**Kick-off: walking toy warrior robot**

Our customer is a toy brand that sells online to parents of children from three. It wants a robot that walks, turns its torso right round, lifts its arms, fires missiles from two launchers, lights up and talks. It carries a sword and a shield that the child can take away. Plan for 100,000 a year.

Parcels get dropped, and a broken toy comes back at our cost. The packed robot must survive 0.8 m drops. Children will also hold and twist whatever moves, with the motor running. That must break nothing, and a 60 N push on one foot must not bend it.

**Targets**
- Standing height up to 380 mm and width up to 250 mm, for the carton; up to 750 g with cells.
- 4.5 V from three AA cells (IEC LR6, at most 14.5 x 50.5 mm). The cells are reached only with a screwdriver, and the screws stay with the toy.
- Walks at 40 mm/s or more on a hard floor.
- The whole show of turning, lifting and firing takes no more than 10 s.
- Each hand carries up to 15 g with the arm held out.
- Does not topple on a surface tilted 8 degrees.
- A missile carries less than 0.08 J and must not fit wholly into the small-parts cylinder, 31.7 mm across and 57 mm deep.

**Money:** it sells at about $35, so we need it at $9 ex works, with tooling spread over two years.

**Making:** we have a toolroom, plastics moulding, printing, painting and assembly lines. Local suppliers offer metal pressing, die casting, turned and wire parts, electronics, textiles and packaging.

# The design

**What the play asks of the drive**

Five things move: legs, waist, arms, launchers and catches. The motor loads are small. The hard cases are a child holding a limb while the motor runs, and 60 N on a heel. I estimate 650 g with cells and a centre of mass 190 mm up.

**1. One motor, in the chest**

Separate motors for legs, waist and arms would be easier to time. They would need three drivers and three gear trains, and the $9 aim does not allow that. The torso also makes a full turn in every show, so leads to a motor in the pelvis would wind up. One size 130 motor therefore drives everything. A 2 mm shaft runs down the hollow waist journal to the legs, and no wire crosses the waist.

Three reductions, 48/10 x 48/12 x 48/12 = 76.8, bring 9,600 rpm to 125 rpm at the walking shaft. Two more of 4:1 give 1,229:1 and a show of 7.7 s. The four compound gears sit by turns on two shafts 15.1 mm apart, so the stack is only about 17 mm high.

**2. Shuffle, do not step**

A robot that lifts a foot must first bring its weight over the other one. The wheels' inner edges are 27.5 mm from the middle, so the body would have to sway that far at every step. I keep both feet down. Each sole has two ratchet wheels that roll forward only, and a side roller.

- A 12:20 crown pair turns two opposed cranks at 75 rpm.
- Their 1.4 mm throw acts 16 mm below the hip, and the ankle is 136 mm below it. The foot moves 1.4 x 136/16 = 11.9 mm each way.
- Play and ratchet pitch leave about 21 mm a step: 21 x 2 x 75/60 = 52 mm/s.
- The wheels stand 68.3 mm apart in each foot, against toppling.

**3. Level soles under a push**

A link inside each leg, 12 mm behind its pivots, makes a parallelogram with it and keeps the sole level. With 60 N on the boot's rear edge, 45 mm behind the ankle, the link carries 60 x 45/12 = 225 N.

- Unsupported, the 3.2 x 6.6 mm ABS link would buckle at about 21 N over 136 mm. Notched ribs in the leg hold it every 29 mm, which raises that to about 460 N.
- The steel shaft it hangs on overhangs 19 mm. At 5 mm diameter the stress is 225 x 19/12.3 = 348 MPa. At 4 mm it would be 680 MPa.

**4. A waist that waits**

A plain gear would turn the torso all the time, also while it walks and fires. A four-slot Geneva wheel, geared 2:1 to the fixed journal, makes two half turns while the arms are up. After the second one, the driver's disc locks the chest facing forward until the next show.

**5. Launchers that avoid the shield**

With fixed launchers, a raised shield could stand in front of a missile. One rocker per shoulder therefore swings arm and launcher together through 90 degrees. The missiles go while the arms hang. A single yoke drives both rockers, and a rib in line with the crank guides it, so one held arm does not jam it.

The launch spring stores 0.163 N/mm x (18² - 3²)/2 = 26 N mm, or 0.026 J. That is the most a missile could receive.

**6. Limbs that can slip**

| Drive | Needs | Lets go at |
|---|---|---|
| Legs, at the crank | 26 N mm | 65 N mm |
| Waist | 20 N mm, and up to 45 more from the walking shaft | 75 N mm |
| Arm | 28 N mm | 95 N mm |
| Launcher, firing | 58 N mm | 110 N mm |

These are estimates to be tested. Legs and arms have friction clutches. Waist and launchers have a sprung ball in a single notch, so they find their timing again.

The motor needs about 0.34 mN m for walking, 0.13 for the waist at its fastest and 0.09 for arms and launchers. That makes 0.56 against 0.8 rated. Holding both arms and both launchers asks (95 + 110) x 2 x 0.707 = 290 N mm of the launcher crank. With legs and waist held too, the motor needs (65/128 + 75 x 4.83/1,229 + 290/1,229)/0.6 = 1.7 mN m of its 3.4 at stall, so the clutches slip first. A resettable fuse covers a stall.

**7. Materials and moulds**

At 100,000 a year every plastic piece that we make is injection moulded, in 66 designs.

- **Shells:** ABS, 1.6 mm thick with 1 degree of draft. They are split so that shafts, balls and springs lie in the seams.
- **Running parts:** acetal. The rockers, walking cranks, waist journal, Geneva driver and slow pinions, which a forced limb loads hard, are glass-filled nylon.
- **Lenses:** amber polystyrene.
- **Sword, shield, headset and missiles:** polypropylene, which bends in a drop.
- **Shafts:** drawn steel wire, knurled where they grip.

Upper arms, shoulder guards, forearm guards and hip frame halves serve both sides. That saves five moulds.

**8. Cells, wires and bought parts**

Three cells lie across the back under a door with three hooks and two M2.5 screws. O-rings keep the screws captive. Motor, speaker, switches, lamps, contacts, screws, balls and O-rings are bought. The board's parts, which make it talk and light up, aren't drawn yet. Chest, head and each arm have their own plug, and only plugs with the same pin-out are alike. The chest's leads lie in loops about 100 mm long, so it is plugged in before it is shut.

**Order of assembly**

1. Build soles, legs, launchers, arms, head, chest and back as groups.
2. Mesh the gears in a nest with the three timing holes to the front, then close the gearbox.
3. Add the board, then build the hip frame round the cranks.
4. Hang the legs and close the skirt round journal, ball and spring.
5. Seat the arms, the back and the head, plug in the leads and close the chest.
6. Fit cells, door, sword and shield.

For service, the cells need two screws, and the chest comes off with four.

**Check against the brief**

| Target | Verdict |
|---|---|
| Height, width | Met: 340 of 380 mm and 220 of 250 mm |
| Mass up to 750 g | 650 g estimated; to be weighed |
| Three AA cells, tool access, captive screws | Met for cells (3 x 14.5 = 43.5 mm in 44.8, and 50.5 in 56) and tool access; the O-rings' grip on the screws is to be tested |
| 40 mm/s | 52 mm/s calculated on fresh cells; to be tested |
| Show within 10 s | Met at rated motor speed: 7.7 s; worn cells to be tested |
| 15 g in each hand | 28 N mm against a clutch of 95; elbow friction and the foam pads' grip to be tested |
| 8 degree tilt | Needs 190 x tan 8° = 27 mm of base; the shorter side has 34, less up to 2 x 28/6.4 = 9 mm with both arms out. Not shown: launchers and cells must be set against that, or the wheels moved apart. To be tested |
| Missile below 0.08 J | Met: at most 0.026 J |
| Small-parts cylinder | Met: the missile is 68 mm long, and fits at no angle. One of 63 mm could lie aslant, where the cylinder has √(31.7² + 57²) = 65 mm, and a child could choke on it. The price is a nose that stands out 5 mm further, also in a drop |
| 60 N on a foot | Likely missed: the 3 mm ankle pin in the link sees about 405 MPa and the link shaft 348, where cold-drawn C10C yields from about 300. Both need stronger or thicker wire, then a test |
| Held limbs, 0.8 m drops | To be tested; the pack isn't in the model yet |
| $9 ex works | Not costed; one motor and shared moulds serve it |

**Weak spots still open**

- At the ends of a stride the walking cranks are on dead centre, so the leg clutch cannot slip. 60 N at the ankle then puts 60 x 136/16 = 510 N on a 6 mm crank pin, whose strength has to be worked out.
- With all play taken up, the trip pin overlaps its lug by only about 0.4 mm. Neither has room to grow, so the shoulder needs less end play, or a wider gap with a longer pin and lug.
- A hanging arm cannot straighten fully with the shield, which meets the skirt. The shield must shrink, or the customer agree.
- An arm raised by hand passes its launcher only with the elbow bent to about 50 degrees. The load from an arm bent further is still to be calculated.

design.py (build123d, millimetres) builds the pieces and their assembly, and ends with product, the parts list, where each made piece names the folder of its shop programs. Part 1 of 4:

FILE: design.py
"""Walking toy warrior robot: one motor walks it, turns its torso, lifts its arms and fires its two launchers."""

import math
from functools import cache
from itertools import combinations

from build123d import *


# The robot faces -y and its left is +x. Limbs are drawn for the left side and mirrored.
WALL = 1.6  # of all shells
DRAFT, RIB_DRAFT = 1.0, 0.6
EDGE = 1.2  # radius on the armour's edges
CORNER, ROOT = WALL / 2, WALL / 4  # radii in the shells' inside corners, and at the roots of their ribs
X, Y, Z = Vector(1, 0, 0), Vector(0, 1, 0), Vector(0, 0, 1)

# Axes
ANKLE_Z, HIP_Z, WAIST_Z, SHOULDER_Z, NECK_Z = 32, 168, 191, 246.5, 276.5
LEG_X, LAUNCHER_X, ARM_X = 29.5, 49.3, 70
UPPER_ARM, FOREARM = 40, 55  # shoulder to elbow, elbow to grip
LIFT = 90  # swing of arms and launchers

HEAD_TURN = 10
ELBOW_BEND = {1: 90, -1: 62}  # left, right
CLEAR_BEND = 50  # of the elbows, at which an arm that is raised by hand passes its launcher
LAUNCHER_TILT = 4  # short of level, where it fires
RELEASE, OVERRUN = 4, 11  # the launchers swing on until the missiles go, and further for the play and give of their drive
STRIDE_PHASE = 20  # of the walking cranks from plumb

# Pan-head tapping screws (diameter, length, head, head height) and their bosses
BIG_SCREW, SMALL_SCREW, SHORT_SCREW = (2.6, 8, 4.9, 2.2), (2.2, 6.5, 4.2, 1.8), (1.7, 5, 3.2, 1.45)
LONG_SCREW = (2.6, 10, 4.9, 2.2)
SPIGOT, SEAT = 0.8, 2.2  # a boss enters the other half by SPIGOT; the head bears SEAT from the seam
SCATTER = 0.2  # of a boss's place in a long moulding, each way
SHAFT, PIN = 2, 3  # steel wire
SHAFT_END = 1.7  # a shaft's knurled end is drawn down, so that running bores pass over it and its pinion stops on the step
RUN, TIGHT, SNUG = 0.2, 0.04, 0.02  # play of running bores; interference under a knurl, in acetal and in ABS or glass-filled nylon

# What is set by hand is held by rubber: O-rings (bore, cord, squeeze), and foam pads squeezed by a third
ELBOW_RING = (5, 2, 0.2)
PAD, PAD_SQUEEZE = (5, 8, 3), 1

# Head; heights from the floor
SKULL_R, SKULL_Z, NECK_R = 21.5, 313, 13.5
EAR_Z, EAR_X, EAR_PEG = 304, 24.5, (2, 2.5)  # half sizes of the headset's peg
EAR_RIB = (-18.6, -17.4)  # behind which the headset's barbs catch
NECK_PAD_AT = (13.3, 4.5, 270.75)
NECK_TURN, NECK_STOP = 20, (0.75, 13.7)  # each way; half width and start of the rib in the notch of its flange
HELMET = [(11, 272.7), (15.5, 273), (15.5, 274.4), (NECK_R, 274.5), (NECK_R, 276.6), (14.4, 276.8), (14.6, 282), (15.3, 282.4),
          (16.5, 289.4), (20.3, 292), (SKULL_R, SKULL_Z)]
HELMET_ROOM = [(11.9, 272), (11.9, 277), (13, 282), (14.8, 291.2), (18.8, 293.6), (SKULL_R - WALL, SKULL_Z)]
CREST_SEAM = [(5.5, 0, 340), (10.5, 0, 326)]
CREST = {-1: [(5.2, -11.5, 339.6), (8.4, -16, 330.5), (9.6, -14, 326.5)], 1: [(5.2, 11, 339.4), (6.5, 17, 333), (8, 20, 322), (9, 14, 318)]}
CHEEK = [(23.6, -8, 306.4), (23.6, -3, 293.5), (20, -9, 308), (22.2, -15.6, 301.4), (21, -15, 292), (16.6, -17.4, 301.8),
         (16.4, -16.8, 291.8), (14, -6, 308), (14, -6, 291.6)]
BROW = [(5, 318.3), (16.9, 318.3), (17.6, 320), (15.4, 324), (5, 327)]
JAW = [(7.5, -21.8, 306), (7.5, -21.8, 291.5), (8.6, -18, 305.6), (9, -17, 291)]
JAW_Y = -21.8
VISOR = [(15.6, 318.6), (16.4, 310.4), (12, 307.4), (8.6, 306.4)]
BADGE = [(0, 329.3), (6.8, 331), (9.4, 326.3), (9.4, 324.9), (6.3, 324), (6, 318), (0, 315.2)]
MOUTH = [(6.4, JAW_Y, 305.4), (4.6, JAW_Y, 307), (6.4, JAW_Y, 292.5), (4.2, -25.4, 304.4), (4.2, -25.4, 293)]
CHIN = [(3.9, JAW_Y, 298), (3.4, -27.6, 296.5), (3.2, -26, 289.4), (3.6, JAW_Y, 289)]
ANTENNA_X, ANTENNA_TOP = -27.2, 337.4
BOOM = [(-26.6, -3.5, 300), (-26, -12, 293.8), (-21, -22.5, 290.4), (-12, -29, 289.4), (-3, -30.6, 289.4)]
HEAD_SCREWS = [(0, 0, 326), (0, 0, 286)]
HEAD_LAMP_Z, BADGE_PEG_Z = 303, 321.2

# Torso: corners of its blocks for x > 0, in front of (-1) and behind (1) the seam
SIDE_X, BACK_Y = 41.5, 36
CHEST_SEAM = [(SIDE_X, 0, 219), (SIDE_X, 0, 267), (37, 0, 273)]
CHEST = {-1: [(40.7, -31, 219.7), (14, -37, 219.8), (40.5, -41, 246), (14, -44.5, 246), (39, -40.5, 254.6), (14, -43, 255),
              (41.1, -16, 263.5), (37, -16, 267), (37, -4.75, 272)],
         1: [(40.9, 31, 219.6), (40.9, 31, 262), (38.8, BACK_Y, 219.8), (38.8, BACK_Y, 262), (32, BACK_Y, 270.5), (35, 26, 272.4)]}
BELLY_SEAM = [(31, 0, 192), (33.4, 0, 195), (37.4, 0, 207), (38.4, 0, 228)]
BELLY = {-1: [(29, -15, 192.4), (24, -21.5, 192.5), (32, -17, 195.5), (27, -24, 196), (36.5, -20, 208), (31, -28, 208), (37.6, -22, 227),
              (32.5, -31.5, 227)],
         1: [(30, 35, 192.7), (32.5, 30, 195.6), (31, BACK_Y, 194), (36.6, 30, 207.5), (34.5, BACK_Y, 207.5), (37.6, 28, 227),
             (35, BACK_Y, 227)]}
TOWER_SEAM = [(28, 0, 282), (36.6, 0, 282), (36.9, 0, 259), (27.6, 0, 259)]
TOWER = {-1: [(28.2, -3, 281.8), (36.4, -3, 281.8), (36.5, -17.5, 266), (28.1, -17.5, 266), (36.4, -17.5, 259.5), (28.1, -17.5, 259.5)],
         1: [(28.3, 12, 281.7), (36.3, 12, 281.7), (36.2, 22, 270), (28.3, 22, 270), (36.2, 22, 259.5), (28.3, 22, 259.5)]}
COLLAR_SEAM = [(19, 0, NECK_Z), (21, 0, 266)]
COLLAR = {-1: [(14, -8, NECK_Z - 0.2), (10.5, -17, NECK_Z - 0.35), (13.5, -19, 266.5), (9, -28.6, 263.2), (9, -28.6, 256)],
          1: [(16, 13, NECK_Z - 0.3), (9, 19, NECK_Z - 0.4), (17, 18, 266.5), (10, 24, 266.5)]}
COLLAR_HORN = [(15.2, 0, 280.2), (17, 0, 280.2), (18.8, 0, 276), (14.8, 0, 276), (13.4, -7, 280), (15, -7.4, 280), (11.5, -12, 276),
               (14, -11, 275)]
BREAST = [(14.3, -43.6, 255), (12, -49, 250), (12.2, -48.5, 225), (15, -40, 220), (15, -42, 246)]
CHEST_PAD = [(15.8, -42, 244.5), (39, -39, 244.5), (39, -31, 223.5), (15.8, -35, 223.5), (17.5, -46.6, 242.4), (37.5, -43.4, 242.4),
             (37.5, -39.2, 225.4), (17.5, -42.4, 225.4)]
CHEST_VENT = [(30.5, -17, 269), (36.4, -17, 269), (37, -35.5, 260.4), (31, -35.5, 260.4), (30, -37.5, 256), (37.5, -37.5, 256)]
GEM = [(0, 249), (9, 243), (9, 231.5), (0, 225.5)]
GEM_TIP, BREAST_SEAM = (0, -52, 237.3), [(-9, 251.6), (-6, 253.4), (6, 253.4), (9, 251.6)]
PAD_FOOT, VENT_FOOT, PAD_BARS, COLLAR_STEPS = 26, 12, (228.8, 235.8), (266, 268.6, 271.2)
TOWER_RIBS, VENT_RIBS = [270 + 1.7 * k for k in range(7)], [260.6 + 1.3 * k for k in range(6)]
CHEVRON = [(31.4, -0.35), (33.8, 0.25), (36, -0.35), (36, 0.35), (33.8, 0.95), (31.4, 0.35)]
STUD_PANEL, CHEST_STUDS = (17, 36.5, 247.3, 253.6), [(x, 0, 250.5) for x in (22.4, 31)]
BELLY_PLATE, BELLY_STUD = [(17.6, 213.4, 0.8), (28.6, 213.4, 1), (17.6, 200.8, 1)], (26.5, 0, 202.5)
BELLY_BOX = [(11, -34, 219), (10.2, -34, 195), (15, -28, 226), (12, -22, 194), (11, -34, 226)]
BELLY_LENS = [(8.8, -34, 219.2), (8.6, -34, 196.2), (6, -45, 218.6), (6, -45.5, 209.5), (5.8, -38, 197.6)]
BELLY_LENS_Y = -34
SLOPE = Plane((0, -43, 255), X, (0, -17, 38.25))  # the top of the chest, which carries the U-shaped lens
CHEST_LENS = [(21, 0.8, 8), (27.3, 10, 9), (27.3, 38.5, 4), (17, 38.5, 4), (15.4, 22, 8), (10.5, 15, 6)]
CHEST_LENS_STEPS, DIMPLE_PITCH = [(0, 0), (3, 0.2), (4.4, 0.6), (5.4, 1.3), (6.1, 2.3), (6.4, 3.6)], 2.6
BELLY_RIVETS = [(19, 215.6), (22.2, 215.6), (25.4, 215.6), (28.6, 215.6), (29.6, 212.6), (27.4, 209.4), (24.6, 206.2), (21.8, 203),
                (19.2, 199.8), (16, 199.8), (15.6, 203.5), (15.6, 207.2), (15.8, 211)]
TORSO_SCREWS = [(x * s, y, z) for x, y, z in ((34.6, -16, 225), (22, 0, 266.5)) for s in (1, -1)]
CHEST_LAMP, BELLY_LAMP = Vector(0, -33, 251), Vector(0, -32.4, 210)
SLEEVE_D, LIFT_PIN_R, TRIP_R = 13.6, 14, 21  # the rocker's journal, its pin and the catch's pin
TRIP_LUG = (43.9, -4, 3.5)  # x of its outer face, front and rear

# Three AA cells (IEC LR6, 14.5 x 50.5 at most) lie across the back
BAY_X, BAY_Z, BAY_FLOOR, CELL_Y, CELL_PITCH = 28, (198, 242.8), 19.2, 26.6, 14.8
CELL_Z = [sum(BAY_Z) / 2 + k * CELL_PITCH for k in (-1, 0, 1)]
CONTACT_TAB = 3.2
DOOR_SCREWS, DOOR_HOOKS = [Vector(x, BACK_Y - 2.4, 248.6) for x in (21, -21)], (-18, 0, 18)
DOOR_THICK, DOOR_EAR, DOOR_SEAT, HOOK_REACH = 2.4, 4, 1.4, 2
DOOR_NUT, KEEPER_ROOM = (5, 2, 2.9), 1.3  # ISO 4032 M2.5: flats, height, depth under the door's seat; depth of the keeper ring's recess
NUT_BOSS_END = DOOR_SEAT + DOOR_NUT[2] + DOOR_NUT[1] + 0.4  # from under the screw's head
NUT_POST = (5.6, 3.2)  # hollow posts on the gearbox keep the nuts in their pockets: outside, bore
SPEAKER_AT, SPEAKER_D = Vector(0, BACK_Y - WALL, 257.3), 23
SWITCH_AT, BUTTON_AT = Vector(24, BACK_Y - 6, 258.6), Vector(-24, BACK_Y - 6, 258.6)
SWITCH_HOLES, SWITCH_FLANGE = (-7.5, 7.5), (19.6, 5.8, 0.5)  # the 12F15 pattern, on a 3 A switch; the button has the same flange
GRILLE = [(0, 1), (4.2, 6), (8.4, 12)]  # radius and number of holes
CASE_EARS, EAR_THICK = [(x, 0, 236) for x in (34.4, -34.4)], 1.5

# Skirt
SKIRT_SEAM = [(36, 0, WAIST_Z), (40.3, 0, 187.5), (45.2, 0, 175), (46.9, 0, 157), (44, 0, 141.5)]
SKIRT = {-1: [(29, -18, 190.6), (12, -22, 190.5), (35, -15, 187), (42.3, -13, 172), (43.5, -15, 157), (12, -23.4, 142), (35, -20, 142),
              (12, -23.4, 170)],
         1: [(29, 24, 190.5), (12, 28, 190.4), (35, 23, 187), (42, 24, 172), (43.5, 26, 157), (12, 33, 142.2), (36, 32, 142.2),
             (12, 33, 170), (32, 32, 170)]}
HEM = [(10, 130), (10, 144.2), (50, 159), (50, 130)]
TASSET = [(11.5, -20, 189.2), (31, -16, 189.2), (36.3, -18.5, 167), (12, -22, 146), (11.8, -26, 188), (26.5, -23.4, 188),
          (30, -25.6, 170.4), (12.5, -27.6, 170), (12.5, -25.6, 147.5), (16, -24.6, 149)]
CODPIECE = [(11.4, -22, 189.7), (8.5, -27, 189), (7.2, -33, 181), (7.6, -33.4, 171), (8, -26.4, 144.2), (11, -24, 165), (9.6, -20, 142.4)]
KEEL = [(0, -37.6, 166.6), (3, -33, 169.6), (0, -30.4, 139.6), (3.7, -27, 139.8), (3.6, -32, 166)]
HIP_PLATE = [(40.6, 0, 188.6), (46.3, 0, 178), (48, 0, 163), (38.4, -10.5, 188.2), (44.2, -10, 177.6), (46, -9.5, 163.5), (34, -10, 186),
             (40, -10, 164)]
SKIRT_SCREWS = [(x, 0, 181.4) for x in (23, -23)]

# Hip frame, cranks and leg links
FRAME = (9, 18, 143.6, 181.4)  # half width, half depth, bottom, top
FRAME_BOSS_X = 11.2  # where its bosses end, beside the legs
CRANK_Z, CRANK_THROW, CRANK_D, CRANK_PIN_D, LINK_Y = 152, 1.4, 9, 6, 12
CRANK_HUB, CRANK_LAP = 5.7, 1  # the two cranks' hubs meet in a half lap, which sets them half a turn apart
CRANK_X, CRANK_FLANGE_R = (3.85, 5.35, 7.25), 6.4  # the crown wheel's two faces, and the back of the crank's flange
FRAME_SCREWS = [(0, 10.7, 151.2), (0, 5.8, 174.6)]
JOURNAL_D, JOURNAL_FLANGE, JOURNAL_LUG = 16, (11, 196.2, 197.6), (11.5, 4, 184)  # flange: radius, heights; lugs: reach, half width, top
SKIRT_SHELF = (184.2, 185.4)  # under which the lugs turn

# Waist clutch: a sprung ball in the journal's one notch lets go at 75 N mm, and seats only with the chest facing forward.
# Turning the torso takes 20 N mm, and the walking shaft's reaction 45 at most
BALL_D, BALL_Z, NOTCH_ROOT, NOTCH_FLANK = 4, 187.7, 6.2, 45
BALL_X = NOTCH_ROOT + BALL_D / 2 / math.cos(math.radians(NOTCH_FLANK))
BALL_SPRING_X = BALL_X + 1.5
SMALL_SPRING_FITTED = 6.6
HIP_PIN = (2.8, 43)  # from x, and its length: 4 of it bear in the skirt
LINK_SHAFT = (5, 66)  # through both links: diameter, length. 70 N on a heel put 200 N on a link, and 300 MPa in this shaft
LINK_SECTION, LINK_PLAY = (3.2, 6.6), 0.1

# Leg, about its seam: height, inner and outer side, front, rear
LEG = [(26, -9.2, 9.2, -6.4, 18.5), (46, -10.2, 10.2, -8.5, 19), (62, -13, 13.5, -10, 23), (84, -14, 15, -10, 26),
       (104, -14.5, 15.4, -12, 21),
       (118, -16, 17.4, -14, 21), (134, -18, 18.8, -16.4, 23), (148, -18, 17.6, -16.4, 23.5), (158, -18, 13.4, -14, 22.4),
       (175.5, -18, 8.8, -9, 20.6)]
LEG_ENDS, SHUT_OFF = (26.5, 174.8), 3.5  # its open ends lean by this, as the mould's halves shut on each other there
LEG_FULLNESS = {-1: 3.6, 1: 2.7}
THIGH_BAND_Z = (130.4, 132.8)
# The right thigh carries a holster, the left three canisters (radius, height)
HOLSTER = [(14, -4, 151), (14, 14, 151), (22, -1, 149.6), (22, 11, 149.6), (24, -1, 146), (24, 11, 146), (23.6, -1, 139), (23.6, 11, 139),
         (20.8, 0, 125), (20.8, 10, 125), (14, -2.5, 123), (14, 12.5, 123)]
HOLSTER_BOLT = [(8.4, 137), (5.6, 132.6), (7.6, 132.6), (2, 126.6), (4.2, 130.8), (2.2, 130.8), (5.6, 137)]
CANISTER = [(1.2, 123.6), (3.2, 128), (3.9, 131.5), (3.9, 143), (3.1, 143.8), (3.7, 145), (3.1, 146.2), (3.1, 147), (3.5, 148), (2.4, 149.4)]
CANISTER_X, CANISTER_Y = 19.4, [4.8 + 7.2 * k for k in (-1, 0, 1)]
# y, z, diameter, height
KNEE_DISCS = {1: [(7, 104.5, 13, 19.6), (9, 115, 8.6, 19.4), (16.6, 94.5, 10, 16.6)], -1: [(7, 111, 12, 20), (13.4, 98, 10, 18)]}
KNEE_WEB = [(2, 107), (12.4, 106), (12.6, 115), (5.6, 116.4)]
LEG_SCREWS = [(0, 3.6, 138), (0, 2, 85), (0, 0, 54)]
GUARD_PEGS, GUARD_PEG_D = (96, 74), 5.8
LINK_GUIDES = (42, 71, 100, 129, 158)  # notched ribs that keep the link from buckling either way
LEG_BEARING = 3.6  # thickness of the inner wall round hip pin and crank pin

# Shin guard: height, half width, y of its front corners and of its middle
SHIN = [(41, 21.2, -12, -15), (62, 19.6, -11.2, -15), (85, 17.8, -11.4, -15.6), (104, 19.4, -16.5, -21), (123, 20.4, -16.5, -21.4)]
# The flanks' lower edge falls to the rear by its draft
SHIN_SIDE = [(-40, 130), (-15, 130), (-15, 117), (-8, 113), (-6, 99.6), (4, 97.6), (11, 90.6), (19, 78), (21, 61), (24, 59), (29, 49),
             (28, 46.4), (22, 43.2), (-40, 44.2)]
SHIN_TOP = [(0, 121), (5.5, 120.7), (10.5, 119.6), (15, 117.6), (13.4, 106.4), (14.6, 104.6), (17, 108), (18.4, 116), (30, 116),
            (30, 130), (0, 130)]
KNEE_BAND = [(16.2, 126), (13.2, 106.8, 1), (7, 107.6), (0, 108)]
KNEE_TONGUE = [(10.6, 109), (9.8, 98, 12), (5, 86)]
SHIELD_FRAME = [(4.8, 86.4, 1), (11.8, 66.5, 2), (6.8, 38.6, 1)]
FRAME_Y = -20.2
CALF = (73.5, 24, 27.4)  # height of its middle, half its length, x of its crown
SHIN_FLARE = [(x, y, z) for x, y in ((18, -6), (18, 31)) for z in (40, 60)] + [(26, 31, 40), (23, 31, 60), (20.6, -6, 40)]
CALF_FACE = Plane((18.6, -7.2, 0), Z, (13, -8.6, 0))

# Foot, about the leg's seam
FOOT = [(-23, -42.5, 20), (26, -42.5, 23), (26.2, -9.6, 1), (30.6, -7.5, 2), (28, 30, 6), (20, 45, 10), (-21, 45, 14)]
SOLE_Z, FOOT_DECK, TOE_CAP = (1.2, 4.5), 20, 25.6
HEEL_RISE = [(-8, FOOT_DECK + 0.6), (10, 25.2), (23, 33.4), (34, 31.4), (46, 24)]  # of the rim: y, z
# Instep: y, height, half width on top and at the deck
INSTEP = [(-41.6, 19.4, 12.6, 15), (-35.6, 24.8, 12.6, 18), (-28.6, 29.9, 12.4, 20.2), (-20.6, 34, 12.2, 21.4), (-11, 36.6, 12.2, 21.8),
          (10, 37, 12.2, 21.6), (27, 36.4, 12.2, 20.6), (35.6, 32, 11.4, 17.6), (42, 21, 9, 10)]
INSTEP_PANEL = Plane((0, -30.4, 27.9), X, (0, -0.33, 1))  # the floor of its recess
FOOT_X = 1.5  # the foot's middle lies outboard of the leg's
ANKLE_SLOT = (10.2, -9.5, 21.5)
WHEEL_R, WHEEL_W, WHEEL_Y, WHEEL_TEETH = 6.5, 7, (-33.8, 34.5), 18  # far enough apart to stand on 10 degrees
PAWL_AT, ROLLER_AT = (6, 15), (23.4, 2)  # the pawl's pin from its wheel (y, z); the side roller (x, y)
PAWL_REACH, PAWL_LIFT = PAWL_AT[0] - 0.25, 25  # a rib in the foot stops the pawl long before it could fall over
ANKLE_PIN, AXLE, SHORT_PIN = 24, 12, 8.6  # lengths
FOOT_SCREWS = [(-14.2, -21, 6.5), (16, 18.5, 6.5)]

# Upper arm, about the shoulder; profiles are (radius, height)
SHOULDER = [(12.8, -14.3), (14, -13), (14.3, 0), (14, 11), (12.7, 13.5)]
SHOULDER_ROOM = [(11.9, -12.7), (12.7, 0), (12.3, 10.5), (11.3, 11.9)]
BICEPS = [(0, -29.7), (11, -29.3), (13.6, -28.8), (14.3, -27.6), (13.9, -26.9), (14.6, -26.1), (14.2, -25.3), (14.8, -24.5), (14.4, -23.7),
          (14.9, -22.9), [(14.6, -17), (12.4, -11.5)], (9, -7)]
BICEPS_ROOM = [(1, -28.1), (11.4, -27.7), (13.2, -22.5), [(13, -17), (11, -12)], (7, -7)]
TONGUE_R, TONGUE_X, TONGUE_NECK = 7.8, 6.3, 6.5
ARM_SCREWS = [(0, y, -22.4) for y in (6.2, -6.2)]
GUARD_POST_D, GUARD_POST_Z, VAMBRACE_POST_D = 9, 6.4, 8
ARM_LENS_R, ARM_LENS_H = 12.2, 7.2

# Forearm and fist, level, about the elbow
ELBOW = [(8.8, -13), (10.1, -11.6), (10.4, 0), (10.1, 11.6), (8.8, 13)]
FOREARM_SKIN = [(8, 3), (9.4, 10), (9.8, 15), (11.2, 16.5), (10.9, 17.6), (11.9, 18.8), (11.5, 19.9), (12.3, 21.1), (11.9, 22.2),
                (12.5, 23.4), [(12.3, 31), (10.8, 39)], (9, 41), (8.6, 48)]
FOREARM_ROOM = [(6.4, 2), (7.8, 10), (8.2, 15.6), (10.6, 23.4), [(10.7, 31), (9.3, 38.3)], (7.4, 40.3), (7, 50)]
GRIP = Vector(0, -FOREARM, -3.2)
FIST_R, FINGER = 11.6, 5.9
TANG = (4.5, 8, 8)  # of sword and shield: thick, wide, below the fist's middle
FIST_PAD_X = TANG[0] / 2 + PAD[2] - PAD_SQUEEZE
FOREARM_SCREWS = [(0, 0, 0), (0, -34, 0)]
SPIKE_Y = -24
VAMBRACE = [(-53, 14.6, -10.6, 10.6), (-45, 16.6, -14.4, 14.4), (-35, 19.2, -16.2, 16.2), (SPIKE_Y, 20.6, -16.6, 16.6),
            (-12, 19.4, -15.8, 15.8), (-4, 18, -14.4, 14.4), (4, 17, -12.6, 12.6)]
VAMBRACE_RIM = [(-5, 8), (30, 8), (30, 2.6), (13.3, 2), (13.3, -8), (11, -12.6), (7, -15.4), (1.2, -16.6), (1.2, -29), (5, -35), (7.5, -42),
                (10.6, -46), (11.8, -50.4), (30, -51.4), (30, -56), (-5, -56)]
CUFF = [(-33, -17), (-41.5, -11.6), (-45.6, -5), (-46.2, 0), (-45.6, 5), (-41.5, 11.6), (-33, 17)]

# Shoulder guard, about the shoulder, for y > 0; it is open below and at its tip
PAULDRON = [(-11.5, 8, 36), (30, 9, 38), (-14.5, 19, 24.6), (14, 19.4, 26), (39.4, 12.8, 31), (31, 19.2, 17.3), (11, 24.2, 13.2),
            (-14.8, 23.4, 12), (41, 13.6, 27)]
PAULDRON_PANEL = [(-14.7, 20.2, 24.5), (13.5, 20.2, 25.6), (2, 30.3, 3.5), (-15, 30.2, 1.2)]
PAULDRON_HEM = [(-20, 0.6), (2, 3.4), (7.6, 12.8), (31, 17.4), (39.2, 30.4), (46, 30.6), (46, -8), (-20, -8)]
PAULDRON_BEAD = [(0.4, 17.8), (2.4, 11.8), (5.6, 11.4), (7.4, 13), (18, 12), (20, 14), (28.4, 12.2), (30.4, 14)]
PAULDRON_BARS, PAULDRON_RIVETS = (-9.4, -6, -2.6), (-7.7, -2.2, 3.3)
PAULDRON_SPIKES = [(0, 7.6, 45.4), (23, 5, 42.4)]  # x, diameter, tip

# Shoulder hub and its friction clutch, from the torso's middle
HUB_D, HUB_NOSE_D, HUB_DOG, LEAD_GROOVE = 10.4, 8, 4, 2  # the last two: widths of the rocker's dogs and of the lamp lead's groove
HUB_X = dict(stub=27.6, bearing=35.2, flange=37.6, journal=39.4, shoulder=ARM_X + SHOULDER[0][1], nose=60, end=69)
# The clutch slips at 95 N mm; the arm, held out with its shield, takes 28
CLUTCH_SLIP = {1: (-12, 125), -1: (-139, 125)}  # from the hub, until arm or weapon meets the body
CLUTCH_X = (ARM_X + SHOULDER_ROOM[0][1], 62)
CLUTCH_WASHER = (2.7, 8, 0.8)  # DIN 9021 M2.5

# Launcher, level, about the shoulder axis; the barrel's profile is (radius, y)
BARREL_Z, BRACKET_X = 46.6, 5
BARREL = [(0, -42.2), (5.4, -42), (6.2, -41), (10.6, -30), (10.8, -22), (10.3, -21.4), (10.3, -8), (9.8, -7.4), (9.8, 17), (8.6, 18.5),
          (8.6, 25), (9.9, 26.5), (9.9, 49.5), (8.6, 51.6), [(0, 52.2)]]
BARREL_ROOM = [(0, -40.3), (4.8, -40), (9, -29.6), (8.7, -9), (8.2, -7), (8.2, 16.3), (7, 17.8), (7, 25.7), (8.3, 27.2), (8.3, 49),
               (7, 50.1), (2, 50.4)]
BRACKET = [(-10, 43), (-10, 29.5), (-15, 27.5, 2), (-25, 6, 3), (-24, -4.5, 3), (-10, -18.5, 3), (8, -18.5, 3), (19, -8, 3), (19, 8, 3),
           (17.5, 27), (18, 43)]
FRONT_FIN = [(-27, 9.4), (-15, 17), (-6.5, 17.4), (-6.5, 9)]  # y, radius
REAR_FIN = [(25, 8), (27, 11), (40, 18.2), (53, 18.2), (51, 9.5), (48, 8)]
LAUNCHER_SCREWS = [(-0.9, y, z) for y, z in ((-14.6, 2.4), (7, -9.6), (-5, 25))]
MISSILE_D, MISSILE_TAIL, MISSILE_NECK, MISSILE_NOSE = 4.4, -2, (-21, -17, 2.4), -66.1  # 68 long: too long for the small-parts cylinder
MISSILE_DISC = (7.5, -46)  # radius, y
MISSILE_GUIDES = (-30, -8)  # the front bulkhead holds the full shank as the tail enters the rear one
PLUNGER_STROKE, PLUNGER_FLANGE, SPRING_SEAT, PLUNGER_END = 15, (18, 20), 32, 49.6
# Ends of pin, sleeve, plate and drum
ROCKER_X = (36.4, SIDE_X - 1.9, SIDE_X + 0.2, LAUNCHER_X - BRACKET_X - 0.15, LAUNCHER_X + 1.5)
# Launcher clutch: ball and notch are the waist's, on a drum of the journal's size. It lets go at 110 N mm, and firing takes 58
DRUM_D, DETENT_ANGLE = JOURNAL_D, LIFT / 2 - OVERRUN + LAUNCHER_TILT
DETENT_CHANNEL, DETENT_RIB = BALL_D + RUN / 2, 1.1  # in which ball and spring lie
STOP_PEG = (20.5, 4)  # its radius from the shoulder, and its diameter
TRIP_PIN_X, CATCH_SWING, CATCH_THICK = -7.4, 12.5, 2.4
TAIL_RIB = (0.5, 10, 1.1)  # beside the catch's tail, it keeps the trip pin out on the torso's lug: front, rear, thickness
CATCH_AT, CATCH_PIN_Y, CATCH_SPRING = (6, 39.3), 3.15, (27, 7.4, 7.4 + SMALL_SPRING_FITTED)  # the spring's z, and its ends in y

# Sword and shield, about the fist's middle; half outlines are (across, up)
HILT_WING = [(5, 3, 18), (4.2, 12.5, 23), (1.8, 20.6, 15.4), (2.6, 21.6, 19), (4.6, 17.4, 37.4), (4.6, 13, 37.4), (5, 3, 31)]  # x, y, z
HILT_CORE = [(4.6, 5.4, 12.8), (5.6, 8.6, 22), (5.6, 8.6, 33), (4.8, 7.8, 41.4), (3.8, 6.8, 43)]
WING_BEADS = [[(18.4, 19.6), (13.2, 24.4), (9, 24)], [(19.6, 20), (16.4, 35.8), (12.6, 35.4), (9, 33.2)]]
CORE_BEADS = [[(7.6, 32.6), (3.6, 30.8), (-3.6, 30.8), (-7.6, 32.6)], [(7.4, 23), (4, 19), (0, 17.6), (-4, 19), (-7.4, 23)]]
BLADE = [(2.9, 3.4, 36), (1.2, 5.7, 36), (2.9, 3.4, 110), (1.2, 5.6, 110)]
BLADE_HEAD = [(2.9, 3.4, 101), (1.2, 5.6, 101.4), (4.1, 3.6, 108), (1.2, 11.4, 107), (1.1, 10.6, 115), (3.9, 3, 117), (1, 8.2, 123),
              (2.6, 1.6, 128), (1, 4.6, 131), (0.9, 1, 136)]
SWORD_SCREWS = [(0, 0, 27), (0, 0, 111)]
SHIELD = [(0, 70.5), (8.6, 54.6), (12.4, 54.6), (15, 57), (16.2, 61.4), (17.3, 61.2), (18.2, 56), (16, 49.4), (24.3, 49.4), (28.2, 20.5),
          (22, -27.5), (16, -35), (7.4, -35), (6.6, -31.5)]
SHIELD_FIELD = [(4.4, 40), (10.5, 42), (15, 45.2), (20.6, 44.6), (24, 20.5), (18.4, -24.5), (14.6, -29), (11, -29), (9, -25.4)]
SHIELD_Y, SHIELD_R = -16.6, 55
SHIELD_CLAMPS = [[(17, 33.5), (27.4, 38), (29.4, 29.8), (29.4, 26), (18, 25.5)], [(17.4, -1), (27.4, 1), (25.6, -12), (16.6, -9)]]
SHIELD_SPIKES, SHIELD_STUDS = (31.5, 14.4, -1.7, -17.8), [(12.4, z) for z in (23, 6, -11.5)]
SHIELD_RIVETS = [(21.6, 47), (21.4, -16), (20.2, -25), (13, -32)]
CLAMP_RIVETS = [(24.8, 33.6), (20.4, 30), (25.8, 28.6), (24.2, -2.4), (19.8, -4.8), (23.4, -7.4)]
HANDLE_Z, HANDLE_ARM, HANDLE_SEAT = 16.4, 7.4, SHIELD_Y + 4  # axis and side of its square arm, and where that ends

# Drive. All upright shafts lie in the gearbox's seam: the walking shaft on the waist axis, the lift shaft beside it
MODULE, SLOW_MODULE, WAIST_MODULE, SHIFT, BACKLASH = 0.5, 0.6, 1, 0.3, 0.05
MOTOR_TEETH, PINION_TEETH, WHEEL_GEAR_TEETH, CROWN_TEETH = 10, 12, 48, 20
SLOW_TEETH, WAIST_TEETH = (10, 40), (10, 20)  # from the lift shaft to Geneva driver and launcher crank; journal and Geneva wheel
LIFT_X = MODULE * (PINION_TEETH + WHEEL_GEAR_TEETH) / 2 + 0.1
MOTOR_X = -MODULE * (MOTOR_TEETH + WHEEL_GEAR_TEETH) / 2 - 0.1
PINION_H, GEAR_H, STACK_Z, STACK_STEP = 3.3, 2.5, 206.5, 3.2  # four compound gears, by turns on the two shafts
PLAIN_PINION_H, TIMING_HOLE = 3.8, 1.5
GENEVA_Z, GENEVA_SLOTS, GENEVA_PIN, GENEVA_LOCK = (198.2, 201.6, 204.4), 4, 3, 7.4
GENEVA_PHASES = (192, 92)  # of the driver's two pins: each turns the torso half round, while the arms are up
GENEVA_THROW = LIFT_X * math.sin(math.pi / GENEVA_SLOTS)
GENEVA_R = math.hypot(LIFT_X * math.cos(math.pi / GENEVA_SLOTS), GENEVA_PIN / 2)
JOURNAL_TOP, DRIVER_GEAR_Z = 202.1, (204.9, 209.3)
DRIVER_GATE = (3.9, 3.2, 202.8)  # the floor of a dimple under its locking disc, which keeps the gate's vestige off the gears
MOTOR_Z, MOTOR = 224.3, (20.1, 15.1, 25, 6.15, 1.7, 10, 2.3, 10)  # size 130: round, flats, length, front boss, rear boss, shaft
CRANK_SHELF, TOP_SHELF, CRANK_JOURNAL = (239.5, 241), (249.45, 251), 6  # the launcher crank's two bearings, and its journal
CRANK_GEAR_Z, LAUNCHER_YOKE_Z = (252.2, 256.9), (257.1, 259.3)
LAUNCHER_THROW = LIFT_PIN_R * math.sin(math.radians(LIFT / 2))
# How far the launcher crank is short of its front dead centre as drawn, and as the missiles leave over the lowered arms
CRANK_LEAD, FIRING_LEAD = (math.degrees(math.acos(LIFT_PIN_R * math.sin(math.radians(LIFT / 2 - OVERRUN + swing)) / LAUNCHER_THROW))
                           for swing in (0, RELEASE))
GUIDE_RIB, GUIDE_DRAFT = (5, -12, 10), 0.55  # on the launcher yoke's middle: width, front and rear end
PUSHER_X, GUIDE_TOP = -26.5, LAUNCHER_YOKE_Z[1] + 1.7  # the yoke's finger that closes the leaf switch; top of rib and finger
WALKING_SHAFT, LIFT_SHAFT, CRANK_SHAFT = (CRANK_Z + 4.4, 70), (194.9, 62), (-9, 18)  # from, length
WALKING_STEPS, LIFT_STEPS = (PLAIN_PINION_H, 0), (0, CRANK_GEAR_Z[1] - CRANK_GEAR_Z[0])  # how much of each end is drawn down
CASE_LOW = [(29.8, 0, 194.3), (29.8, 0, 246), (29.65, 7, 194.45), (23, 14.8, 194.6), (29.6, 11, 215), (26.5, 14.8, 215), (29.6, 11, 245),
            (26.5, 14.8, 245)]
CASE_TOP = [(32.6, 0, 240.4), (32.6, 0, 261.2), (32.3, 17.3, 240.7), (32.3, 17.3, 260.9)]
CASE_SCREWS = [(-22.6, 0, 202), (7.4, 0, 231), (22.6, 0, 236)]
CASE_WALL, COLLAR_D = 1.5, 23
CASE_ROOF = GUIDE_TOP + 0.3 + CASE_WALL  # over the yoke's guide rib

# Coil springs: outside diameter, wire, fitted length, free length, active coils
LAUNCH_SPRING = (5.6, 0.4, SPRING_SEAT - PLUNGER_FLANGE[1], 30, 11)  # 3 N: the missile leaves at 4 m/s with 0.01 J
CATCH_COIL = (3.4, 0.35, SMALL_SPRING_FITTED, 10.6, 7)  # 3 N
WAIST_SPRING = (3.4, 0.4, SMALL_SPRING_FITTED, 9.8, 7)  # 4.4 N
DETENT_SPRING = (3.6, 0.5, 9, 12, 8)  # 8 N
CRANK_SPRING = (8, 1, CRANK_X[0] + CRANK_X[1], 14, 4)  # 36 N: the walking clutch slips at 65 N mm, and walking takes 26
CLUTCH_SPRING = (6.8, 1, HUB_X["end"] - CLUTCH_X[1], 9.4, 3)  # 42 N

# Electrics
CELL = (14.3, 49.1, 5.1, 50.3)  # diameter, shoulder, cap, length
CELL_GAP = (1.2, 4.5)  # between the bay's wall and a cell's plus, and its minus
# A contact's spring stands 8 high when free, so cells of 49.2 to 50.5 press it in by 2.4 to 3.7, with 4 to 6 N
CELL_SPRING_FREE, CELL_SQUEEZE = 8, 0.3
BOARD_AT, BOARD = Vector(9, -20, 235.4), (40, 36, 1.6)
BOARD_HOLES = [(-16.5, -12.5), (16.5, 12.5)]
# One plug for each group that is built apart. Only plugs with the same pin-out are alike: the two switches', and the three single lamps'
PLUG_PITCH = {"XH": 2.5, "PH": 2, "ZH": 1.5, "PicoBlade": 1.25}  # JST and Molex
# where pin 1 lies on the board, series, number of pins
PLUGS = {"supply": (13.5, -6.4, "XH", 2), "motor": (-17, -0.4, "PH", 2), "speaker": (6.4, 14.6, "PicoBlade", 2),
         "button": (13.8, -0.2, "ZH", 3), "leaf": (-17, -6.2, "ZH", 3), "chest": (-17, 5.4, "ZH", 4), "head": (-1.6, 14.6, "ZH", 2),
         "left arm": (14.6, 5.6, "ZH", 2), "right arm": (-17, 14.6, "ZH", 2)}
LEAF_AT, LEAF_CASE = Vector(PUSHER_X, -17.3, 243.3), (5, 4, 4.5)  # the leaf switch, in a pocket on the gearbox's front
LEAF_Y, LEAF_TOP, LEAF_PUSH = -2, 17, 1  # the yoke pushes the leaves 10.7 above their root: 220 MPa, and 0.6 past closing
POWER_WIRE, LAMP_WIRE = 1.1, 0.7  # 26 and 30 AWG


# ---------------------------------------------------------------- Modelling features


def spot(axis, level, u, v):
    """The point (u, v) of a sketch that lies square to an axis."""
    return Vector({"x": (level, u, v), "y": (u, level, v), "z": (u, v, level)}[axis])


def polar(radius, angle, u=0, v=0):
    return u + radius * math.cos(math.radians(angle)), v + radius * math.sin(math.radians(angle))


def rectangle(u0, u1, v0, v1, radius=0):
    return [(u0, v0, radius), (u1, v0, radius), (u1, v1, radius), (u0, v1, radius)]


def hexagon(flats, u=0, v=0):
    return [polar(flats / math.sqrt(3), angle, u, v) for angle in range(0, 360, 60)]


def flipped(points):
    return [(-p[0], *p[1:]) for p in points]


def symmetric(points):
    """Half an outline or half a block's corners, completed across the first coordinate."""
    return points + flipped([p for p in points[::-1] if p[0]])


def twin(solids, plane=Plane.YZ):
    return [*solids, *(solid.mirror(plane) for solid in solids)]


def sewn(faces):
    solid = Solid(Shell(faces))
    return solid if solid.volume > 0 else Solid(solid.wrapped.Reversed())


def contour(outline, axis, level, inset):
    """The edges of an outline of corners (u, v) or (u, v, radius), set in by inset."""
    points = [Vector(*p[:2]) for p in outline]
    turn = math.copysign(1, sum(a.cross(b).Z for a, b in zip(points, points[1:] + points[:1])))
    corners = []
    for k, point in enumerate(points):
        into, out = (point - points[k - 1]).normalized(), (points[(k + 1) % len(points)] - point).normalized()
        point += Z.cross(into + out) * (turn * inset / (1 + into.dot(out)))
        arc = [point]
        if outline[k][2:] and outline[k][2]:
            radius = max(outline[k][2] - inset * math.copysign(1, turn * into.cross(out).Z), 0.2)
            half = math.radians(into.get_angle(out)) / 2
            leg, rise = radius * math.tan(half), radius / math.cos(half) - radius
            arc = [point - into * leg, point + (out - into).normalized() * rise, point + out * leg]
        corners.append([spot(axis, level, p.X, p.Y) for p in arc])
    edges = []
    for arc, following in zip(corners, corners[1:] + corners[:1]):
        edges += [Edge.make_three_point_arc(*arc)] if len(arc) > 1 else []
        edges.append(Edge.make_line(arc[-1], following[0]))
    return edges


def tiers(outline, axis, steps):
    """An outline extruded through steps of (level, inset): drafted walls, chamfers and crowns."""
    rings = [contour(outline, axis, *step) for step in steps]
    faces = [Face(Wire(rings[0])), Face(Wire(rings[-1]))]
    for lower, upper in zip(rings, rings[1:]):
        for a, b in zip(lower, upper):
            straight = a.geom_type == GeomType.LINE
            faces.append(Face(Wire.make_polygon([a @ 0, a @ 1, b @ 1, b @ 0])) if straight else Face.make_surface_from_curves(a, b))
    return sewn(faces)


def slab(outline, axis, start, end, draft=DRAFT, inset=0):
    """An outline extruded from start to end; it narrows by the draft, or widens if that is negative."""
    return tiers(outline, axis, [(start, inset), (end, inset + abs(end - start) * math.tan(math.radians(draft)))])


def cuboid(x0, x1, y0, y1, z0, z1):
    with BuildPart() as block:
        with Locations((min(x0, x1), min(y0, y1), min(z0, z1))):
            Box(abs(x1 - x0), abs(y1 - y0), abs(z1 - z0), align=Align.MIN)
    return block.solid()


def beyond(way, level=0):
    """All that lies past a seam."""
    plane = Plane(way * level, z_dir=way)
    return Solid.make_box(900, 900, 450, Plane(plane.from_local_coords((-450, -450, 0)), plane.x_dir, way))

def sphere_middle(start, end):
    """The middle of the arc from start to end whose centre lies on the axis."""
    (r0, h0), (r1, h1) = start, end
    centre = (r0 * r0 + h0 * h0 - r1 * r1 - h1 * h1) / (2 * (h0 - h1))
    return polar(math.hypot(r0, h0 - centre), math.degrees(math.atan2(h0 - centre, r0) + math.atan2(h1 - centre, r1)) / 2, 0, centre)


def turned(profile, at=(0, 0, 0), way=Z, corner=0):
    """A profile of (radius, height) revolved about way; [middle, end] in it is an arc, and [end] a piece of a sphere.

    corner: the radius on its edges.
    """
    radial = Plane(at, z_dir=way).x_dir.rotate(Axis((0, 0, 0), way), 37)
    last = profile[-1][-1] if isinstance(profile[-1], list) else profile[-1]
    here, *path = [(0, profile[0][1])] * bool(profile[0][0]) + profile + [(0, last[1])] * bool(last[0])
    with BuildPart() as body:
        with BuildSketch(Plane(at, radial, radial.cross(way))) as section:
            with BuildLine():
                for step in [*path, here]:
                    if isinstance(step, list):
                        ThreePointArc(here, step[0] if len(step) > 1 else sphere_middle(here, step[0]), step[-1])
                        here = step[-1]
                    else:
                        Line(here, step)
                        here = step
            make_face()
            if corner:
                ways = lambda vertex: [edge.tangent_at(Vector(vertex)) for edge in section.edges() if vertex in edge.vertices()]
                fillet([vertex for vertex in section.vertices() if vertex.X > 0.1 and abs(Vector.dot(*ways(vertex))) < 0.94], corner)
        revolve(axis=Axis(at, way))
    return body.solid()


def lofted(sections):
    with BuildPart() as body:
        loft([Face(section) for section in sections])
    return body.solid()


def peg(at, way, d, length, draft=0):
    """A pin or a hole that starts with diameter d; it narrows by the draft, or widens if that is negative."""
    return turned([(d / 2, 0), (d / 2 - length * math.tan(math.radians(draft)), length)], at, way)


def dome(at, way, d, height, root=1.0):
    """A rivet head or stud whose root is sunk in the wall."""
    return turned([(d / 2 + 0.03, -root), (d / 2, 0), [(0, height)]], at, way)


def spike(at, way, d, height, root=1.0):
    """A cone with a blunt, toy-safe tip."""
    return turned([(d / 2 + 0.05, -root), (d / 2, 0), (0.36 * d, 0.42 * height), (1, height - 0.65), [(0, height)]], at, way)


@cache
def facet_planes(corners, pull, foot):
    """The planes (normal, distance) that wrap the corners. With a pull they run back, drafted, to the seam at foot."""
    dot = lambda a, b: a[0] * b[0] + a[1] * b[1] + a[2] * b[2]
    unit = lambda a: tuple(c / math.sqrt(dot(a, a)) for c in a)
    feet = [tuple(c - w * (dot(p, pull) - foot) for c, w in zip(p, pull)) for p in corners] if pull else []
    points, found = sorted({*corners, *feet}), []
    for a, b, c in combinations(points, 3):
        u, v = [q - p for p, q in zip(a, b)], [q - p for p, q in zip(a, c)]
        normal = (u[1] * v[2] - u[2] * v[1], u[2] * v[0] - u[0] * v[2], u[0] * v[1] - u[1] * v[0])
        area = math.sqrt(dot(normal, normal))
        for n in (unit(normal), unit([-k for k in normal])) if area > 1e-6 else ():
            level = dot(n, a) + 1e-6
            if all(dot(n, p) < level for p in points):
                found.append((area, n))
    lean, normals = math.sin(math.radians(DRAFT)), []
    for _, n in sorted(found, reverse=True):
        if pull and -0.5 < dot(n, pull) < lean:
            n = unit([c + w * (lean - dot(n, pull)) for c, w in zip(n, pull)])
        if all(dot(n, m) < 0.9995 for m in normals):
            normals.append(n)
    return [(Vector(n), max(dot(n, p) for p in points)) for n in normals]


def facet(corners, pull=None, wall=0, foot=0):
    """A faceted block of armour through its corners. With a wall: the room inside, open at the seam; a negative one grows it."""
    planes = facet_planes(tuple(corners), pull and tuple(pull), foot)
    planes = [(n, d - wall if not pull or n.dot(pull) > -0.999 else d + (wall > 0) * 1.5) for n, d in planes]
    faces = []
    for normal, distance in planes:
        plane = Plane(normal * distance, z_dir=normal)
        polygon = [plane.origin + plane.x_dir * u + plane.y_dir * v for u, v, _ in rectangle(-600, 600, -600, 600)]
        for n, d in (p for p in planes if p[0] is not normal):
            heights, kept = [n.dot(p) - d for p in polygon], []
            for k, (p, h) in enumerate(zip(polygon, heights)):
                if h * heights[k - 1] < 0:
                    kept.append(p + (polygon[k - 1] - p) * (h / (h - heights[k - 1])))
                kept += [p] * (h <= 0)
            polygon = [p for k, p in enumerate(kept) if (p - kept[k - 1]).length > 1e-7]
        if len(polygon) > 2:
            faces.append(Face(Wire.make_polygon(polygon)))
    return sewn(faces)


def armour(corners, pull, foot=0, edge=EDGE):
    """A faceted block with rounded edges, which stands on the seam at foot."""
    rounded = offset(facet(corners, pull, edge, foot), edge, kind=Kind.ARC, mode=Mode.PRIVATE)
    return common(rounded, beyond(pull, foot)).solid()


def chamber(corners, pull, wall=WALL, foot=0):
    """The room inside a faceted block, with round corners."""
    return offset(facet(corners, pull, wall + CORNER, foot), CORNER, kind=Kind.ARC, mode=Mode.PRIVATE).solid()


def united(solids):
    return Compound(solids[0].fuse(*solids[1:]).solids()) if len(solids) > 1 else solids[0]


def less(solid, *tools):
    return Compound(solid.cut(*tools).solids())


def common(solid, other):
    return Compound(solid.intersect(other).solids())


def ridges(solid):
    """Its sharp outside edges."""
    sides = {}
    for face in solid.faces():
        for edge in face.edges():
            sides.setdefault(edge, []).append(face.normal_at(edge @ 0.5))
    return [edge for edge, (a, *others) in sides.items() for b in others
            if a.dot(b) < 0.85 and not solid.is_inside(edge @ 0.5 + (a - b) * 0.02)]


def coved(room, pull, radius=CORNER, seam=0):
    """A half shell's room with its edges rounded, which are the inside corners of the walls and ribs round it; the seam stays sharp."""
    past_seam = lambda edge: max(at.dot(pull) for at in edge.positions([0, 0.5, 1])) > seam + 0.1
    return Compound([cell.fillet(radius, filter(past_seam, ridges(cell))).solid() for cell in room.solids()])


def relief(outlines, axis, start, end, draft):
    lean = abs(end - start) / 2 * math.tan(math.radians(draft))
    return united([tiers(outline, axis, [(start, -lean), (end, lean)]) for outline in outlines])


def raised(outlines, axis, start, end, grown):
    """Reliefs that follow a face: the outlines, up to the grown body."""
    return common(relief(outlines, axis, start, end, RIB_DRAFT), grown).solids()


def sunk(outlines, axis, start, end, shrunk):
    """Recesses that follow a face: the outlines, down to the shrunk body."""
    return less(relief(outlines, axis, start, end, -RIB_DRAFT), shrunk).solids()


def behind(reliefs, body, way):
    """What lies straight behind the reliefs, seen from way, where they meet the body's skin.

    On a face that is steep to the pull, it fills the wedge under a rib's lip, which would be a feather edge.
    """
    skin = [face for solid in reliefs for face in common(solid, body).faces() if face.normal_at().dot(way) > 0.8]
    outermost = [face for face in skin if not body.is_inside(face.center() + way * 0.05)]
    return [Solid.extrude(face, -way) for face in outermost]


def stroke(points, width):
    """The outline of a line of some width: a panel seam or a bead."""
    path = [Vector(*p) for p in points]
    ways = [(b - a).normalized() for a, b in zip(path, path[1:])]
    sides = [Z.cross(a + b) * (width / 2 / (1 + a.dot(b))) for a, b in zip(ways[:1] + ways, ways + ways[-1:])]
    return [(p.X, p.Y) for p in [p + s for p, s in zip(path, sides)] + [p - s for p, s in zip(path, sides)][::-1]]


def surface(solid, at, way):
    """Where the line through a point leaves the solid toward way."""
    return max((hit for hit, _ in solid.find_intersection_points(Axis(at, way))), key=way.dot)


def eased(rows, count):
    """Rows at even steps of their first size, on curves through the given rows that never overshoot them."""
    rates = [[(q - p) / (b[0] - a[0]) for p, q in zip(a, b)] for a, b in zip(rows, rows[1:])]
    slopes = [rates[0], *([2 * p * q / (p + q) if p * q > 0 else 0 for p, q in zip(a, b)] for a, b in zip(rates, rates[1:])), rates[-1]]
    out = []
    for i in range(count):
        level = rows[0][0] + (rows[-1][0] - rows[0][0]) * i / (count - 1)
        k = sum(level > row[0] for row in rows[1:-1])
        h = rows[k + 1][0] - rows[k][0]
        t = (level - rows[k][0]) / h
        out.append([(1 + 2 * t) * (1 - t) ** 2 * a + t * (1 - t) ** 2 * h * p + t * t * (3 - 2 * t) * b + t * t * (t - 1) * h * q
                    for a, b, p, q in zip(rows[k], rows[k + 1], slopes[k], slopes[k + 1])])
    return out


def arch(height, low, high, fullness, base):
    """Half a section across a limb, on the seam x = base: low to high wide. fullness: 2 an ellipse, 4 nearly square."""
    middle, half, lean = (low + high) / 2, (high - low) / 2, 0.035 * abs(height)
    points = [(base, low)]
    for angle in range(165, 0, -15):
        across, up = polar(1, angle)
        reach = (abs(across) ** fullness + up ** fullness) ** (-1 / fullness)
        points.append((height * up * reach, middle + (half - lean * up * reach) * across * reach))
    return points + [(base, high)], [(height, lean), (-height, lean)]


def limb(rows, fullness, wall=0, axis="z", count=16):
    """Half a sculpted limb through rows of (level, height off the seam, low, high). With a wall: the room inside."""
    side, sections = math.copysign(1, rows[0][1]), []
    for level, height, low, high in eased(rows, count):
        points, ways = arch(height - side * wall, low + wall, high - wall, fullness, -side * 0.5 * (wall > 0))
        points, ways = [spot(axis, level, *p) for p in points], [spot(axis, 0, *w).normalized() * ((high - low) / 8) for w in ways]
        sections.append(Wire([Edge.make_spline(points, ways, parameters=list(range(13)), scale=False),
                              Edge.make_line(points[-1], points[0])]))
    return lofted(sections)


def nut_boss(at, way, screw, depth):
    """The boss that a screw, driven along way, cuts into: its body, its spigot and its cored pilot hole."""
    d = screw[0]
    depth = max(min(depth, 8 * d), screw[1] - SEAT + 0.55)
    tip = [(d - 0.3, -SPIGOT), (d, -SPIGOT + 0.3), (d, 0), (d + 0.05, 0), (d + 0.06, 1)]
    return peg(at, way, 2 * d + 0.1, 60, -RIB_DRAFT), turned(tip, at,
                                                             way), turned([(d / 2 + 0.1, -SPIGOT - 0.1), (0.41 * d, -SPIGOT + 0.3),
                                                                     (0.41 * d - depth / 100, depth)], at, way)


def head_well(at, way, screw, overhang, play=0, toward=None):
    """The well in the other half that takes the screw's head: its body, what stands past the seam, and its stepped hole.

    play: more room round screw and spigot; with toward, the spigot has it that way only, in a slot.
    """
    d, _, head, _ = screw
    seat, shank = d + 0.05, d / 2 + 0.15 + play
    mouth = [(shank, 0)] if toward else [(seat + play, -1), (seat + play, SPIGOT), (shank, SPIGOT)]
    hole = turned(mouth + [(shank, SEAT), (head / 2 + 0.2, SEAT), (head / 2 + 0.8, 60)], at, -way)
    if toward:
        slot = slab(rectangle(-seat - play, seat + play, -seat, seat, d - 0.1), "z", -1, SPIGOT, 0)
        hole = united([hole, Plane(at, toward - way * toward.dot(way), -way).location * slot])
    return peg(at, -way, head + 2.8, 60, -RIB_DRAFT), peg(at, -way, head + 2.8, max(overhang, 0) + 1, -RIB_DRAFT), hole


def screw_place(at, way):
    return Plane(Vector(at) - way * SEAT, z_dir=-way).location


def hollow(room, ribs, way, screw, nuts=(), wells=(), play=0):
    """Hollows the half shell in hand, leaving its ribs and the bosses (nuts) or wells of its screws.

    With play, the first well alone places the other half; the last is a slot that keeps it from turning, and those between are wide.
    """
    reach = lambda at: min(t for t in ((hit - at).dot(way) for hit, _ in room.find_intersection_points(Axis(at, way))) if t > 1.6)
    fittings, wells = [nut_boss(Vector(at), way, screw, reach(Vector(at))) for at in nuts], [Vector(at) for at in wells]
    for k, at in enumerate(wells):
        toward = wells[0] - at if play and k == len(wells) - 1 else None
        fittings.append(head_well(at, way, screw, way.dot(at), play * (k > 0), toward))
    standing = [*ribs, *(f[0] for f in fittings)]
    add(less(room, *standing) if standing else room, mode=Mode.SUBTRACT)
    if fittings:
        add([f[1] for f in fittings])
        add([f[2] for f in fittings], mode=Mode.SUBTRACT)


def screwed(places, nuts):
    return {"nuts" if nuts else "wells": places}


def mirrored(piece):
    with BuildPart() as other_side:
        add(piece.mirror(Plane.YZ))
    return other_side.part


# ---------------------------------------------------------------- Head


def skull(wall=0, profile=None, corner=0):
    radius = SKULL_R - wall
    profile = profile or [(20.3 - wall, 292), (radius, SKULL_Z)]
    return turned([*profile, [(0, SKULL_Z + radius)]], corner=corner)


def helmet_half(side):
    """The front (-1) or rear (1) half of helmet and neck."""
    pull, crest = Y * side, symmetric(CREST_SEAM + CREST[side])
    ear = lambda wall: turned([(10.4 - wall, 14), (10 - wall, EAR_X - 1.4 - wall / 2), (8.6 - wall / 2, EAR_X - 0.4 - wall),
                               (0, EAR_X - wall)], (0, 0, EAR_Z), X, wall / 4)
    ear_cap = turned([(5.2, 23.5), (4.9, 26.6), [(0, 27.2)]], (0, 0, EAR_Z), X)
    blocks = [CHEEK, flipped(CHEEK), symmetric(JAW)] if side < 0 else []
    lamp_rib = slab(rectangle(-5, 5, HEAD_LAMP_Z - 1.4, HEAD_LAMP_Z), "y", 0, 24 * side, -RIB_DRAFT)
    ear_rib = slab(rectangle(*EAR_RIB, EAR_Z - 5, EAR_Z + 5), "y", 0, 20 * side, -RIB_DRAFT)
    with BuildPart() as half:
        add([skull(0, HELMET), *twin([ear(0)]), ear_cap, armour(crest, pull, 0, 0.6), *(armour(b, pull, 0, 0.6) for b in blocks)])
        add(beyond(-pull), mode=Mode.SUBTRACT)
        if side < 0:  # brow, louvres in the crest, cheek slots and the badge's seat
            add(twin(raised([BROW], "y", -5, -25, skull(-0.7))))
            louvres = [rectangle(-w, w, z, z + 0.8) for z, w in ((332, 5.4), (333.5, 5), (335, 4.6), (336.5, 4.2), (338, 3.8))]
            slots = [rectangle(x - 0.8, x + 0.8, 295, 301.5, 0.7) for x in (-12, 12)]
            add(sunk(louvres, "y", -8, -30, facet(crest, pull, 0.4)) + sunk(slots, "y", -8, -30, skull(0.4)), mode=Mode.SUBTRACT)
            add(less(slab(symmetric(BADGE), "y", -8, -30, -RIB_DRAFT, -0.1), skull(0, HELMET)), mode=Mode.SUBTRACT)
        crest_room = chamber(crest, pull) if side > 0 else less(chamber(crest, pull), slab(symmetric(BADGE), "y", -9, -30, -2, -WALL))
        room = united([skull(WALL, HELMET_ROOM, CORNER), *twin([ear(WALL)]), crest_room, *(chamber(b, pull) for b in blocks)])
        hollow(room, [lamp_rib, ear_rib], -Y, BIG_SCREW, **screwed(HEAD_SCREWS, side < 0))
        add([peg((0, 0, HEAD_LAMP_Z - 3), Z, 5.05, 5),
             cuboid(EAR_RIB[1] + 1, -28, -EAR_PEG[0], EAR_PEG[0], EAR_Z - EAR_PEG[1], EAR_Z + EAR_PEG[1]),
             peg((20, 0, EAR_Z), X, 6.6, 5.3)], mode=Mode.SUBTRACT)
        if side > 0:  # the notch that ends the neck's turn
            notch = polar(NECK_STOP[0], NECK_TURN)[0] + polar(15.45, NECK_TURN)[1]
            add(less(cuboid(-notch, notch, 10, 17, 272, 274.6), peg((0, 0, 271), Z, 2 * NECK_R, 5)), mode=Mode.SUBTRACT)
        if side < 0:
            add([slab(symmetric(VISOR), "y", -7, -30, -DRAFT), peg((0, -14, BADGE_PEG_Z), -Y, 2.5, 12)], mode=Mode.SUBTRACT)
    return half.part


def make_helmet_front():
    return helmet_half(-1)


def make_helmet_back():
    return helmet_half(1)


def make_visor():
    """Ribbed amber window, cemented behind the helmet's opening."""
    inside = [(r - 1.4, z) for r, z in HELMET_ROOM[-2:]]
    with BuildPart() as visor:
        add(skull(WALL + 0.04, [(r - 0.04, z) for r, z in HELMET_ROOM[-2:]]))
        add(skull(WALL + 1.4, inside), mode=Mode.SUBTRACT)
        add(slab(symmetric([(16.5, 319.5), (17.2, 309.8), (12.4, 306.5), (8.6, 305.4)]), "y", -8.6, -24, 1.5), mode=Mode.INTERSECT)
        add(sunk([rectangle(-14, 14, z, z + 0.6) for z in (309.2 + 1.3 * k for k in range(7))], "y", -8, -30, skull(WALL + 0.25)),
            mode=Mode.SUBTRACT)
    return visor.part


def make_badge():
    """Brow badge: two curved cheeks that meet in a ridge, on a peg."""
    ridge = lambda r: common(*(Solid.make_sphere(r, Plane((x, 0.9, SKULL_Z - 0.4), z_dir=X)) for x in (-3, 3)))
    with BuildPart() as badge:
        add(slab(symmetric(BADGE), "y", -9, -27))
        add(ridge(25.3), mode=Mode.INTERSECT)
        add(skull(-0.03), mode=Mode.SUBTRACT)
        add(sunk([[(-3.3, 322.6), (3.3, 322.6), (0, 319)]], "y", -15, -30, ridge(24.8)), mode=Mode.SUBTRACT)
        add(peg((0, -21, BADGE_PEG_Z), Y, 2.4, 2.6))
    return badge.part


def make_mouth_guard():
    """Two hollow blocks, cemented on the jaw."""
    blocks = [symmetric(MOUTH), symmetric(CHIN)]
    with BuildPart() as guard:
        add([armour(b, -Y, -JAW_Y, 0.5) for b in blocks])
        add([facet(b, -Y, 1.3, -JAW_Y) for b in blocks], mode=Mode.SUBTRACT)
    return guard.part


def make_headset():
    """Ear piece, antenna and microphone boom in one; its split, barbed peg snaps into the right ear."""
    path = Edge.make_spline([Vector(p) for p in BOOM])
    (wide, high), ball = EAR_PEG, ANTENNA_TOP - EAR_Z
    barb = EAR_RIB[1] + 0.15
    prong = [(-25, 1.3), (barb + 2.4, 1.3), (barb + 2.4, high - 0.4), (barb + 0.6, high + 0.5), (barb, high + 0.5), (barb, high - 0.05),
             (-25, high - 0.05)]
    ear = [(1, EAR_X + 0.05), (8.2, EAR_X + 0.25), (7.6, 26.6), (5.4, 27.2), (5, 28.6), [(0, 28.9)]]
    antenna = [(2.1, 3), (1.25, ball - 2.5), [(0, ball + 2.8)]]
    with BuildPart() as headset:
        add([turned(ear, (0, 0, EAR_Z), -X), turned(antenna, (ANTENNA_X, 0, EAR_Z))])
        add([slab([(x, EAR_Z + s * z) for x, z in prong], "y", -wide + 0.05, wide - 0.05, 0) for s in (1, -1)])
        add(Solid.sweep(Face(Wire.make_circle(1.7, Plane(path @ 0, z_dir=path % 0))), path))
        add(turned([(1.2, -5), (2.1, -3.6), (2.1, 0), [(0, 2)]], path @ 1, path % 1))
        add(common(slab([(0, 301.6), (-4, 300.4), (-9.6, 295.2), (0, 295.7)], "x", -24, -29, 0),
                   slab(rectangle(-28.5, -24.7, 290, 304), "y", 0, -10, RIB_DRAFT)))
        add(peg((ANTENNA_X, -0.8, ANTENNA_TOP), Y, 2.4, 4, -DRAFT), mode=Mode.SUBTRACT)  # the ball is cored from behind
    return headset.part
